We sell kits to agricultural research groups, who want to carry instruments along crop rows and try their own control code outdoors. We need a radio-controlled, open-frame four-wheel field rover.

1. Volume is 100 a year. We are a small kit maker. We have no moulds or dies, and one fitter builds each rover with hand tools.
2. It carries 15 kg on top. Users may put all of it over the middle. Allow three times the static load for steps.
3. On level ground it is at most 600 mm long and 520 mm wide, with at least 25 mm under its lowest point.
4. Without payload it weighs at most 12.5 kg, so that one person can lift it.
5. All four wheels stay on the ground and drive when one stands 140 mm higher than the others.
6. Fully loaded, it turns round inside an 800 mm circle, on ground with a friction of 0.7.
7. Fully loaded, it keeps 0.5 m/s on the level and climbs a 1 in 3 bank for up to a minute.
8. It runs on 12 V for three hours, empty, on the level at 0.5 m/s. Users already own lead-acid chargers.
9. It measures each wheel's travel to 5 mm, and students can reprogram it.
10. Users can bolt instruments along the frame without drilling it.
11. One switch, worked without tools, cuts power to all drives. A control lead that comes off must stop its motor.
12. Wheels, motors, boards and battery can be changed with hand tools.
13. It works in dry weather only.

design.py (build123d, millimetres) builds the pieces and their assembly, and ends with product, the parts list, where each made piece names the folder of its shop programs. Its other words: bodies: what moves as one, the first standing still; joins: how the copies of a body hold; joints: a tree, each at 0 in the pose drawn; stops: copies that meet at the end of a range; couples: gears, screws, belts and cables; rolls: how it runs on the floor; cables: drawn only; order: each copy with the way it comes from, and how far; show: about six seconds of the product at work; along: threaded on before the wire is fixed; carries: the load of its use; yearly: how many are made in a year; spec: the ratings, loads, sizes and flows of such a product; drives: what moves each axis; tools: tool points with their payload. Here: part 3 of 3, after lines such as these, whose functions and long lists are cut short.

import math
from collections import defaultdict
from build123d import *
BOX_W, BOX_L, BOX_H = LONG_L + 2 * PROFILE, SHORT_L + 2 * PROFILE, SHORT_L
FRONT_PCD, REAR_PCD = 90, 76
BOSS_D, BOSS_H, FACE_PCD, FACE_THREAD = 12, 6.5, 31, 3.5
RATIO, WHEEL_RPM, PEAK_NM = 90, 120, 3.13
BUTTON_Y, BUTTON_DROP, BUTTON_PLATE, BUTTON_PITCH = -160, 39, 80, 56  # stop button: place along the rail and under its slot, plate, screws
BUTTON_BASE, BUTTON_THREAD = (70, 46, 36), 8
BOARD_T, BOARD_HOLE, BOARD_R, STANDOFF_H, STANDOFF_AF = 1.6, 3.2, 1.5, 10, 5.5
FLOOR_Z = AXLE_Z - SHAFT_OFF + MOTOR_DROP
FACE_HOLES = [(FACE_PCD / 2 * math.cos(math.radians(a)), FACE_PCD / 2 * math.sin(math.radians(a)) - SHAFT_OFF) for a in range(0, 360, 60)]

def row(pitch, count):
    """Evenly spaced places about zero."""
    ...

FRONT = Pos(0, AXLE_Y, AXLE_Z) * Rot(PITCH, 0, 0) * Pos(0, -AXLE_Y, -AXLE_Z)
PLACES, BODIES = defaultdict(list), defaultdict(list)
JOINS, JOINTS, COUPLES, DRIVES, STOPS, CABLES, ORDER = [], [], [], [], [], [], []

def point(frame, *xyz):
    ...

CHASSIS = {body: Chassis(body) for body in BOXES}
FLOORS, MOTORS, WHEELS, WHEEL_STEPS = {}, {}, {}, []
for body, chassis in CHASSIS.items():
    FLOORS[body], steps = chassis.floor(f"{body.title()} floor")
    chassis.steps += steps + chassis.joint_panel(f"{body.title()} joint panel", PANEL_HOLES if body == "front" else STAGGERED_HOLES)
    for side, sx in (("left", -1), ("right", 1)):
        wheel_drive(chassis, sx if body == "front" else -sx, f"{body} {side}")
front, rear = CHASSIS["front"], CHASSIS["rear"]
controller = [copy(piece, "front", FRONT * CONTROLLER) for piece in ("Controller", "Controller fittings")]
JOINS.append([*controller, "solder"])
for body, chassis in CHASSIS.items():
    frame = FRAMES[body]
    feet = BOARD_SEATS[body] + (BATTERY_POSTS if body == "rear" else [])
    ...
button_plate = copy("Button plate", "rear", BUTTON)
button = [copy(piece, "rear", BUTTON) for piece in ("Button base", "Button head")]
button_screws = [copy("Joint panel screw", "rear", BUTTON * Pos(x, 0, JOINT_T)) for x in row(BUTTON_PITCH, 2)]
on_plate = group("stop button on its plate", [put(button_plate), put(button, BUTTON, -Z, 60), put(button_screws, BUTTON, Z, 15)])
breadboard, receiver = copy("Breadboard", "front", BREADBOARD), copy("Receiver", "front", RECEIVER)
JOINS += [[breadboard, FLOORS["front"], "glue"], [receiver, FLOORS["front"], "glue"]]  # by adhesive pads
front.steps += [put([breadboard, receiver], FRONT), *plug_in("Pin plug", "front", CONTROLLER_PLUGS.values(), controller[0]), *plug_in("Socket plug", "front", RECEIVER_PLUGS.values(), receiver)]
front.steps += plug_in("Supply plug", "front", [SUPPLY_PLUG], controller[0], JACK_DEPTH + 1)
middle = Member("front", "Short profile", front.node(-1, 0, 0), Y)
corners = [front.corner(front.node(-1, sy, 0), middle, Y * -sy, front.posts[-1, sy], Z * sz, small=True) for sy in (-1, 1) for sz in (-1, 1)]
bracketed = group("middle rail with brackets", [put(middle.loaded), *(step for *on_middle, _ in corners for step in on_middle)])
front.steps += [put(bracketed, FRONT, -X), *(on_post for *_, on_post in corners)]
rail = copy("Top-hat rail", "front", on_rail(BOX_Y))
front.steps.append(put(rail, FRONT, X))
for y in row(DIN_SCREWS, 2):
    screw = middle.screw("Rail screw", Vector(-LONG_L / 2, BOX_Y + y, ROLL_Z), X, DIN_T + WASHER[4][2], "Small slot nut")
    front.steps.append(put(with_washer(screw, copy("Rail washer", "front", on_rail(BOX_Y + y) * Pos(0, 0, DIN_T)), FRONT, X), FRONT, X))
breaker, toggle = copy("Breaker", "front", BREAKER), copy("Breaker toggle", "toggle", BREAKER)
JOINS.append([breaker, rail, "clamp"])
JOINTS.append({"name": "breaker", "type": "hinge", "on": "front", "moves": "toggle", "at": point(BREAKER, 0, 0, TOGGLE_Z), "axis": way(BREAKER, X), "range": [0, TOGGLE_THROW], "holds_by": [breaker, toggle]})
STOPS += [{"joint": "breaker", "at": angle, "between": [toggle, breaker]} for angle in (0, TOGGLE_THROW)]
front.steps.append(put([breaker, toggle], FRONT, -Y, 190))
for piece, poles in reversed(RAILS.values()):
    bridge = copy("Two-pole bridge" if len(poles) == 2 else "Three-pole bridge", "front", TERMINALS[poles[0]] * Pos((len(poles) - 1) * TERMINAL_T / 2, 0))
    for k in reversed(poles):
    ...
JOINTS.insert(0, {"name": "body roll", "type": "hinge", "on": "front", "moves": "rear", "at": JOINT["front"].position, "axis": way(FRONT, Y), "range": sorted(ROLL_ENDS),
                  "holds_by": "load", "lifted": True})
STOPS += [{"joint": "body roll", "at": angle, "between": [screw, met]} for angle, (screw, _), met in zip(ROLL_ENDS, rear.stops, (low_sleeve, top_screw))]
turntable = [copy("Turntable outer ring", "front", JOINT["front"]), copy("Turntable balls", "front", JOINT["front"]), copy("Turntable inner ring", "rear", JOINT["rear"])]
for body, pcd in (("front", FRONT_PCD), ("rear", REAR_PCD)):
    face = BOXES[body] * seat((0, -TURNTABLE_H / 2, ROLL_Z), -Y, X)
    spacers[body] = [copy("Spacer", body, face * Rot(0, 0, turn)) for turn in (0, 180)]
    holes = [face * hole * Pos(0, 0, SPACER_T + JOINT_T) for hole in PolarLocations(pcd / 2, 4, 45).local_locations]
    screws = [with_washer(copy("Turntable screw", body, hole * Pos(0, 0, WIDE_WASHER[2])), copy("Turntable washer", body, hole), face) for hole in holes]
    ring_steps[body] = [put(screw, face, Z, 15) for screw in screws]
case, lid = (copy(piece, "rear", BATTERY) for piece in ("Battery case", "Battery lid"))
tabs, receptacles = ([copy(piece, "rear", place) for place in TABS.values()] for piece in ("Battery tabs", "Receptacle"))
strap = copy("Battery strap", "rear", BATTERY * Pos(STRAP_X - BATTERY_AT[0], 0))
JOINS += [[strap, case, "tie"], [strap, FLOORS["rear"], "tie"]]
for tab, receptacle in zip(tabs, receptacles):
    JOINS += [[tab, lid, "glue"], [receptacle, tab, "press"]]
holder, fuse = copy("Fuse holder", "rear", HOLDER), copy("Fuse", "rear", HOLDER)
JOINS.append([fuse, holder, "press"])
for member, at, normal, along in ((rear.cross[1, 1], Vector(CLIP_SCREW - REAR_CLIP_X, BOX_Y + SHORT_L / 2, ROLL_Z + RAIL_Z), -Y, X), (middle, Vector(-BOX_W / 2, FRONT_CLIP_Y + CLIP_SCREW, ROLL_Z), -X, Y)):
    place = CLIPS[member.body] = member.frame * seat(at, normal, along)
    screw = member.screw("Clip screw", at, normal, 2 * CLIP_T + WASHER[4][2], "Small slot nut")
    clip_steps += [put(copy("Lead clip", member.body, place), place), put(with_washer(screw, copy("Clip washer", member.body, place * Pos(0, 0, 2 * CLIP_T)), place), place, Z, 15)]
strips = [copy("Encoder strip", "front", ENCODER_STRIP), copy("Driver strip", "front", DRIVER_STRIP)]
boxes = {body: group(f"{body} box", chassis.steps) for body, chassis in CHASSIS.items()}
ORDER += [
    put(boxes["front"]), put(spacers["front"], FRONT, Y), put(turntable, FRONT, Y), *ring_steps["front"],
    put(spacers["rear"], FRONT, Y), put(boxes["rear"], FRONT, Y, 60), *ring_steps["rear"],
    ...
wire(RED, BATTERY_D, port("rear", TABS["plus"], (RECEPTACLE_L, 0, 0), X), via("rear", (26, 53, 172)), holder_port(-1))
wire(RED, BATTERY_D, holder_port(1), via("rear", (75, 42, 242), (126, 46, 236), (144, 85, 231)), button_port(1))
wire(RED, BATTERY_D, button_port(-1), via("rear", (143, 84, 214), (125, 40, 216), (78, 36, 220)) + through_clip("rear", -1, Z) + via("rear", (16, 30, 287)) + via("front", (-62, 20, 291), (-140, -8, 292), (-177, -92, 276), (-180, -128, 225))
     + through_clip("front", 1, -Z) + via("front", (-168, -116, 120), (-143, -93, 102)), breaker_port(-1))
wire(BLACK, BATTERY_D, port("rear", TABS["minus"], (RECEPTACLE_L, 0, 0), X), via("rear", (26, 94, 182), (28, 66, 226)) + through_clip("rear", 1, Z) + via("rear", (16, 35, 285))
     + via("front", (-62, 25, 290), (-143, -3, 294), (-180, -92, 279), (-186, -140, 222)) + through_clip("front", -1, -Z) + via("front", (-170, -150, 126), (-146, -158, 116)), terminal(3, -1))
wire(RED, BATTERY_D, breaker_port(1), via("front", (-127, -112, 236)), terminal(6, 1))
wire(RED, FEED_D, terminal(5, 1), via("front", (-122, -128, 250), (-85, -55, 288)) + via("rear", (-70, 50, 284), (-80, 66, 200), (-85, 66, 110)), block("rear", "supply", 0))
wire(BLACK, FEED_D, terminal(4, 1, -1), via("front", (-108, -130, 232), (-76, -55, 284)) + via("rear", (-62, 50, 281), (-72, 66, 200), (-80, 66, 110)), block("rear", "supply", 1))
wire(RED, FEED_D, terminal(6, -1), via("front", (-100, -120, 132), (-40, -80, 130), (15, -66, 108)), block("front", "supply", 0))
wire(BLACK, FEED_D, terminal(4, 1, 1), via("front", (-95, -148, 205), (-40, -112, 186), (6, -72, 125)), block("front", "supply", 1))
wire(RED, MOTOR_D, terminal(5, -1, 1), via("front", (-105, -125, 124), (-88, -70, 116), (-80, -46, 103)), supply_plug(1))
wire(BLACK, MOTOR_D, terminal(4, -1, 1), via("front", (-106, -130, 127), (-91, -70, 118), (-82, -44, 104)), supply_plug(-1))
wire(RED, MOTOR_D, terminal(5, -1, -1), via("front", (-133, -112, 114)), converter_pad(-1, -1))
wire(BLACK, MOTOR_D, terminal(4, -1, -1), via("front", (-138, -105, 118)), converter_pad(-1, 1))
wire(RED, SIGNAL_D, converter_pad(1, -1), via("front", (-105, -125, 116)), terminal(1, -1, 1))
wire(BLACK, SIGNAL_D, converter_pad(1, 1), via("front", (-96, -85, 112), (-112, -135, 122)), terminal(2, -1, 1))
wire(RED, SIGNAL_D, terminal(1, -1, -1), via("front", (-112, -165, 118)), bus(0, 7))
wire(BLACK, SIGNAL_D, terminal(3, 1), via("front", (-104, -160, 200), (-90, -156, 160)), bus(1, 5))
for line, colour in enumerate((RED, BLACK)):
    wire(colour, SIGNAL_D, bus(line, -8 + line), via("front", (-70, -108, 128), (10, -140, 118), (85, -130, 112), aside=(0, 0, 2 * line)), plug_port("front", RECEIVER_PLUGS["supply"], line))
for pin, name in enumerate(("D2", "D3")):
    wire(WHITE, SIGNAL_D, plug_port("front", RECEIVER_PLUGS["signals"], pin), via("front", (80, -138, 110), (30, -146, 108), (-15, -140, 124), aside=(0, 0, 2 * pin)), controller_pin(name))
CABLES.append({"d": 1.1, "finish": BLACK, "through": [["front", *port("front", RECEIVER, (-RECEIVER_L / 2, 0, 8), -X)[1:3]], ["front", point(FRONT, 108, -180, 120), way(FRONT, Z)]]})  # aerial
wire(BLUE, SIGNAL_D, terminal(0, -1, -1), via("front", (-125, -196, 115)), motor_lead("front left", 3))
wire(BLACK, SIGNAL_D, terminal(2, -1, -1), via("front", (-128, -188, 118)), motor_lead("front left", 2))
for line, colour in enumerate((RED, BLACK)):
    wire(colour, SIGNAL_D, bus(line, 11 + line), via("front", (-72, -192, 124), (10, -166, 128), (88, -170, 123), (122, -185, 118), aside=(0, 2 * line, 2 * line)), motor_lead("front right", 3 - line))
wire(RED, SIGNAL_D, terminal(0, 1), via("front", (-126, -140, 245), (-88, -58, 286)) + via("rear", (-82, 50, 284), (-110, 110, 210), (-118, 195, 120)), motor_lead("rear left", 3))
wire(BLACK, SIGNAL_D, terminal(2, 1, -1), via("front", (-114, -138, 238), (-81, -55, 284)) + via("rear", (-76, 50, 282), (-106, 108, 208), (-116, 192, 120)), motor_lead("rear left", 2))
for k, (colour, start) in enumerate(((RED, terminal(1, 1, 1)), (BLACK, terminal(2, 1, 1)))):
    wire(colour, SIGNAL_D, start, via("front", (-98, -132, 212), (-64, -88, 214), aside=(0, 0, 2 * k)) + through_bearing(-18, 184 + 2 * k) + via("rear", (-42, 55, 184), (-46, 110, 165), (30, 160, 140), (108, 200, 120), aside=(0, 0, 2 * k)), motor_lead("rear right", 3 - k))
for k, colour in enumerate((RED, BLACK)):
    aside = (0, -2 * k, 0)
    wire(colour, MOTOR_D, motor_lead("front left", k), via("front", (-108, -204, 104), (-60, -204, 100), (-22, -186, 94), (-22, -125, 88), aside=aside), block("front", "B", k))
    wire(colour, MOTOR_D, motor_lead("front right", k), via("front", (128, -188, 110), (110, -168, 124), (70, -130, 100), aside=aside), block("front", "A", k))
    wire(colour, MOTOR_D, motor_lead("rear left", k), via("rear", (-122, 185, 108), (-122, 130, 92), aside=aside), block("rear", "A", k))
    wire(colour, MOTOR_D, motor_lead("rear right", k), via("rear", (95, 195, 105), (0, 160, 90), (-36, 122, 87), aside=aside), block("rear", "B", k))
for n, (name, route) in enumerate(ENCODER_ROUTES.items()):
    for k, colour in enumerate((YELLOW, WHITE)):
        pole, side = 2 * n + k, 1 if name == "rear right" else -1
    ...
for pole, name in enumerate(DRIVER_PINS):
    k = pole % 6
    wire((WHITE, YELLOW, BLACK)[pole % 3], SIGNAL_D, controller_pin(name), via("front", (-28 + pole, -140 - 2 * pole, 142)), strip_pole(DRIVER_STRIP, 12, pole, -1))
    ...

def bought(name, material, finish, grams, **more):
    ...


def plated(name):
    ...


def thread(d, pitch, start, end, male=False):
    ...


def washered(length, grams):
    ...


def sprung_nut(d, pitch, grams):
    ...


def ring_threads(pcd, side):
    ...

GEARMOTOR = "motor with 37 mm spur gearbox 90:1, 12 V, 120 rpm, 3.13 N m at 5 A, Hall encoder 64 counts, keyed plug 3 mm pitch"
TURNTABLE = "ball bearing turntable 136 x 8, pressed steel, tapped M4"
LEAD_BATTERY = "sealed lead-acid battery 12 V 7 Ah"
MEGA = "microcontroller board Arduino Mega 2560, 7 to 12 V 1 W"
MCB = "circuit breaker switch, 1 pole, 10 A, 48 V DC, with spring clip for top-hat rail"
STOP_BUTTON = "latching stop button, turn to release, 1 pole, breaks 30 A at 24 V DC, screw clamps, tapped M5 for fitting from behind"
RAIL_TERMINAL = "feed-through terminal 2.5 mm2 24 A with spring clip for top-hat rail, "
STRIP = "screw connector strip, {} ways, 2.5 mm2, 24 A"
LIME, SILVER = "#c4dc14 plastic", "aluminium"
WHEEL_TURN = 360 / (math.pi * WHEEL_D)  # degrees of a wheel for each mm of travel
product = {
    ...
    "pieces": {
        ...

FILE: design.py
        "Turntable outer ring": bought(TURNTABLE, "steel", "zinc steel", 105, threads=ring_threads(FRONT_PCD, -1)),
        "Turntable inner ring": bought(TURNTABLE, "steel", "zinc steel", 95, threads=ring_threads(REAR_PCD, 1)),
        "Turntable balls": bought(TURNTABLE, "steel", "steel", 20),
        "Gearbox": bought(GEARMOTOR, "steel", "steel", 85, threads=[thread(3, 0.5, (x, y, 0), (x, y, -FACE_THREAD)) for x, y in FACE_HOLES]),
        "Output shaft": bought(GEARMOTOR, "steel", "steel", 13),
        "Motor can": bought(GEARMOTOR, "steel", "zinc steel", 62),
        "Armature": bought(GEARMOTOR, "steel", "copper", 42),
        "Encoder board": bought(GEARMOTOR, "FR4", "green plastic", 3),
        "Encoder cap": bought(GEARMOTOR, "ABS", "black plastic", 3),
        "Small bracket": bought("corner bracket 20 x 20 x 17 for profile 20, die-cast", "aluminium A380", SILVER, 6),
        "Battery case": bought(LEAD_BATTERY, "ABS", "#9a9fa1 plastic", 2100),
        "Battery lid": bought(LEAD_BATTERY, "ABS", "black plastic", 100),
        "Battery tabs": bought(LEAD_BATTERY, "brass", "tin", 0.6),
        "Receptacle": bought("insulated blade receptacle 4.8 x 0.8, 15 A", "brass", "red plastic", 1),
        "Battery strap": bought("hook-and-loop strap 20 x 400", "webbing", "black fabric", 7, flexible=True),
        "Fuse holder": bought("in-line holder for a mini blade fuse, 20 A, with leads of 1.5 mm2", "PVC", "black plastic", 6),
        "Fuse": bought("mini blade fuse 15 A 32 V, ISO 8820-3", "zinc", "blue plastic", 0.6),
        "Lead clip": bought("nylon P-clip 5 mm, 12 wide, M4, black", "PA6", "black plastic", 0.7),
        "Button base": bought(STOP_BUTTON, "PA6", "black plastic", 180, threads=[thread(5, 0.8, (x, 0, 0), (x, 0, -BUTTON_THREAD)) for x in row(BUTTON_PITCH, 2)]),
        "Button head": bought(STOP_BUTTON, "PA6", "red plastic", 20),
        "Top-hat rail": bought("top-hat rail EN 60715 35 x 7.5, slotted, 195 long", "steel", "zinc steel", 62),
        "Breaker": bought(MCB, "PA6", "#d4d5d2 plastic", 95),
        "Breaker toggle": bought(MCB, "PA6", "dark grey plastic", 2),
        "Red terminal": bought(RAIL_TERMINAL + "red", "PA6", "#a8342c plastic", 4),
        "Red terminal clamp": bought(RAIL_TERMINAL + "red", "brass", "tin", 4),
        "Black terminal": bought(RAIL_TERMINAL + "black", "PA6", "black plastic", 4),
        "Black terminal clamp": bought(RAIL_TERMINAL + "black", "brass", "tin", 4),
        "Two-pole bridge": bought("plug-in bridge for terminals, 2 poles, 24 A", "brass", "tin", 1.5),
        "Three-pole bridge": bought("plug-in bridge for terminals, 3 poles, 24 A", "brass", "tin", 2.2),
        "Driver strip": bought(STRIP.format(12), "PA6", "white plastic", 26),
        "Encoder strip": bought(STRIP.format(8), "PA6", "white plastic", 17),
        "Controller": bought(MEGA, "FR4", "black plastic", 32),
        "Controller fittings": bought(MEGA, "steel", "tin", 5),
        "Breadboard": bought("solderless breadboard, 400 points, self-adhesive", "ABS", "white plastic", 38),
        "Receiver": bought("radio receiver 2.4 GHz, 3 channels, 5 V 30 mA, with adhesive pad", "ABS", "dark grey plastic", 6),
        "Bridge chip": bought("motor driver chip DRV8245H, H-bridge 0.04 ohm, 4.5 to 35 V, HTSSOP-28", "copper", "black plastic", 0.12),
        "Motor terminal": bought("terminal block, 2 poles, pcb 5.00 mm, 2.5 mm2, 300 V, 10 A", "brass", "blue plastic", 1.8),
        "Supply terminal": bought("terminal block, 3 poles, pcb 5.00 mm, 2.5 mm2, 300 V, 10 A", "brass", "blue plastic", 2.6),
        "Pin header": bought("keyed header JST PH, 6 pins, 2 mm pitch, 2 A", "brass", "white plastic", 0.4),
        "Driver plug": bought("keyed crimp plug JST PH, 6 sockets, 2 mm pitch, 2 A", "brass", "white plastic", 0.4),
        "Supply plug": bought("DC barrel plug 5.5 x 2.1, 2.5 A, for wire to 0.75 mm2", "brass", "black plastic", 3),
        "Socket plug": bought("crimp plug, 2 sockets, 2.54 mm pitch, 3 A", "brass", "black plastic", 0.3),
        "Pin plug": bought("crimp plug, 2 pins, 2.54 mm pitch, 3 A", "brass", "black plastic", 0.3),
        "Standoff": bought("hexagon standoff M3 x 10, female-female, 5.5 across flats, brass", "brass", "brass", 1.7,
                           threads=[thread(3, 0.5, (0, 0, z), (0, 0, STANDOFF_H / 2)) for z in (0, STANDOFF_H)]),
        "Slot nut": sprung_nut(5, 0.8, 2.9),
        "Small slot nut": sprung_nut(4, 0.7, 3.1),
        "Bracket screw": washered(10, 3.8),
        "Panel screw": washered(10, 3.8),
        "Joint panel screw": washered(12, 4.1),
        "Stop screw": plated("ISO4762 M5x12"),
        "Stop sleeve": bought("round spacer M5 x 2, bore 5.3, outside 10, steel", "mild steel", "zinc steel", 0.9),
        "Long stop screw": plated("ISO4762 M5x14"),
        "Long stop sleeve": bought("round spacer M5 x 4, bore 5.3, outside 10, steel", "mild steel", "zinc steel", 1.8),
        "Small bracket screw": plated("ISO4762 M4x8"),
        "Rail screw": plated("ISO4762 M4x6"),
        "Rail washer": plated("ISO7089 M4"),
        "Clip screw": plated("ISO4762 M4x8"),
        "Clip washer": plated("ISO7089 M4"),
        "Turntable screw": plated("ISO4762 M4x12"),
        "Turntable washer": bought("large or penny washer M4, 16 x 1.2, zinc steel", "mild steel", "zinc steel", 1.8),
        "Motor bracket screw": plated("ISO7045 M4x8"),
        "Motor screw": plated("ISO7045 M3x6"),
        "Set screw": plated("ISO4026 M4x5"),
        "Hub screw": plated("ISO4762 M4x20"),
        "Hub washer": plated("ISO7089 M4"),
        "Standoff screw": plated("ISO7045 M3x8"),
        "Board screw": plated("ISO7045 M3x6"),
        "Sink screw": plated("ISO7045 M2x6"),
    },
    "bodies": dict(BODIES),
    "joins": JOINS,
    "joints": JOINTS,
    "stops": STOPS,
    "couples": COUPLES,
    "drives": DRIVES,
    "rolls": {"along": [0, -1, 0], "wheels": [[wheel, tyre] for wheel, tyre in WHEELS.items() if wheel != "rear left wheel"]},
    "tools": [{"on": front.cross[1, 1].name, "at": point(FRONT, 0, 0, FLOOR_Z + BOX_H), "payload_kg": 15}],
    "carries": [{"on": [chassis.sides[sx, 1].name for chassis in CHASSIS.values() for sx in (-1, 1)], "newtons": 150}],
    "cables": CABLES,
    "order": ORDER,
    "show": [
        {"move": {"roll": 300, "rear left wheel": 300 * WHEEL_TURN}, "seconds": 1.5},
        {"move": {"body roll": 17}, "seconds": 1.5},
        {"move": {"body roll": -20}, "seconds": 1.5},
        {"move": {"body roll": 0, "roll": 0, "rear left wheel": 0}, "seconds": 1.5},
    ],
    "spec": {
        "grams": 11300,  # the parts' sum, without the carrier
        "volts": 12,
        "run_hours": 3,  # empty, on the level
        "loads": [
            {"joint": "front right wheel", "newton_metres": PEAK_NM},
            {"on": WHEELS["front right wheel"], "newtons": 190, "way": [0, 0, 1]},  # a step, at three times the loaded wheel's share
            {"on": front.cross[1, 1].name, "newtons": 150, "way": [0, 0, -1]},  # the whole payload over the roll joint
        ],
    },
}
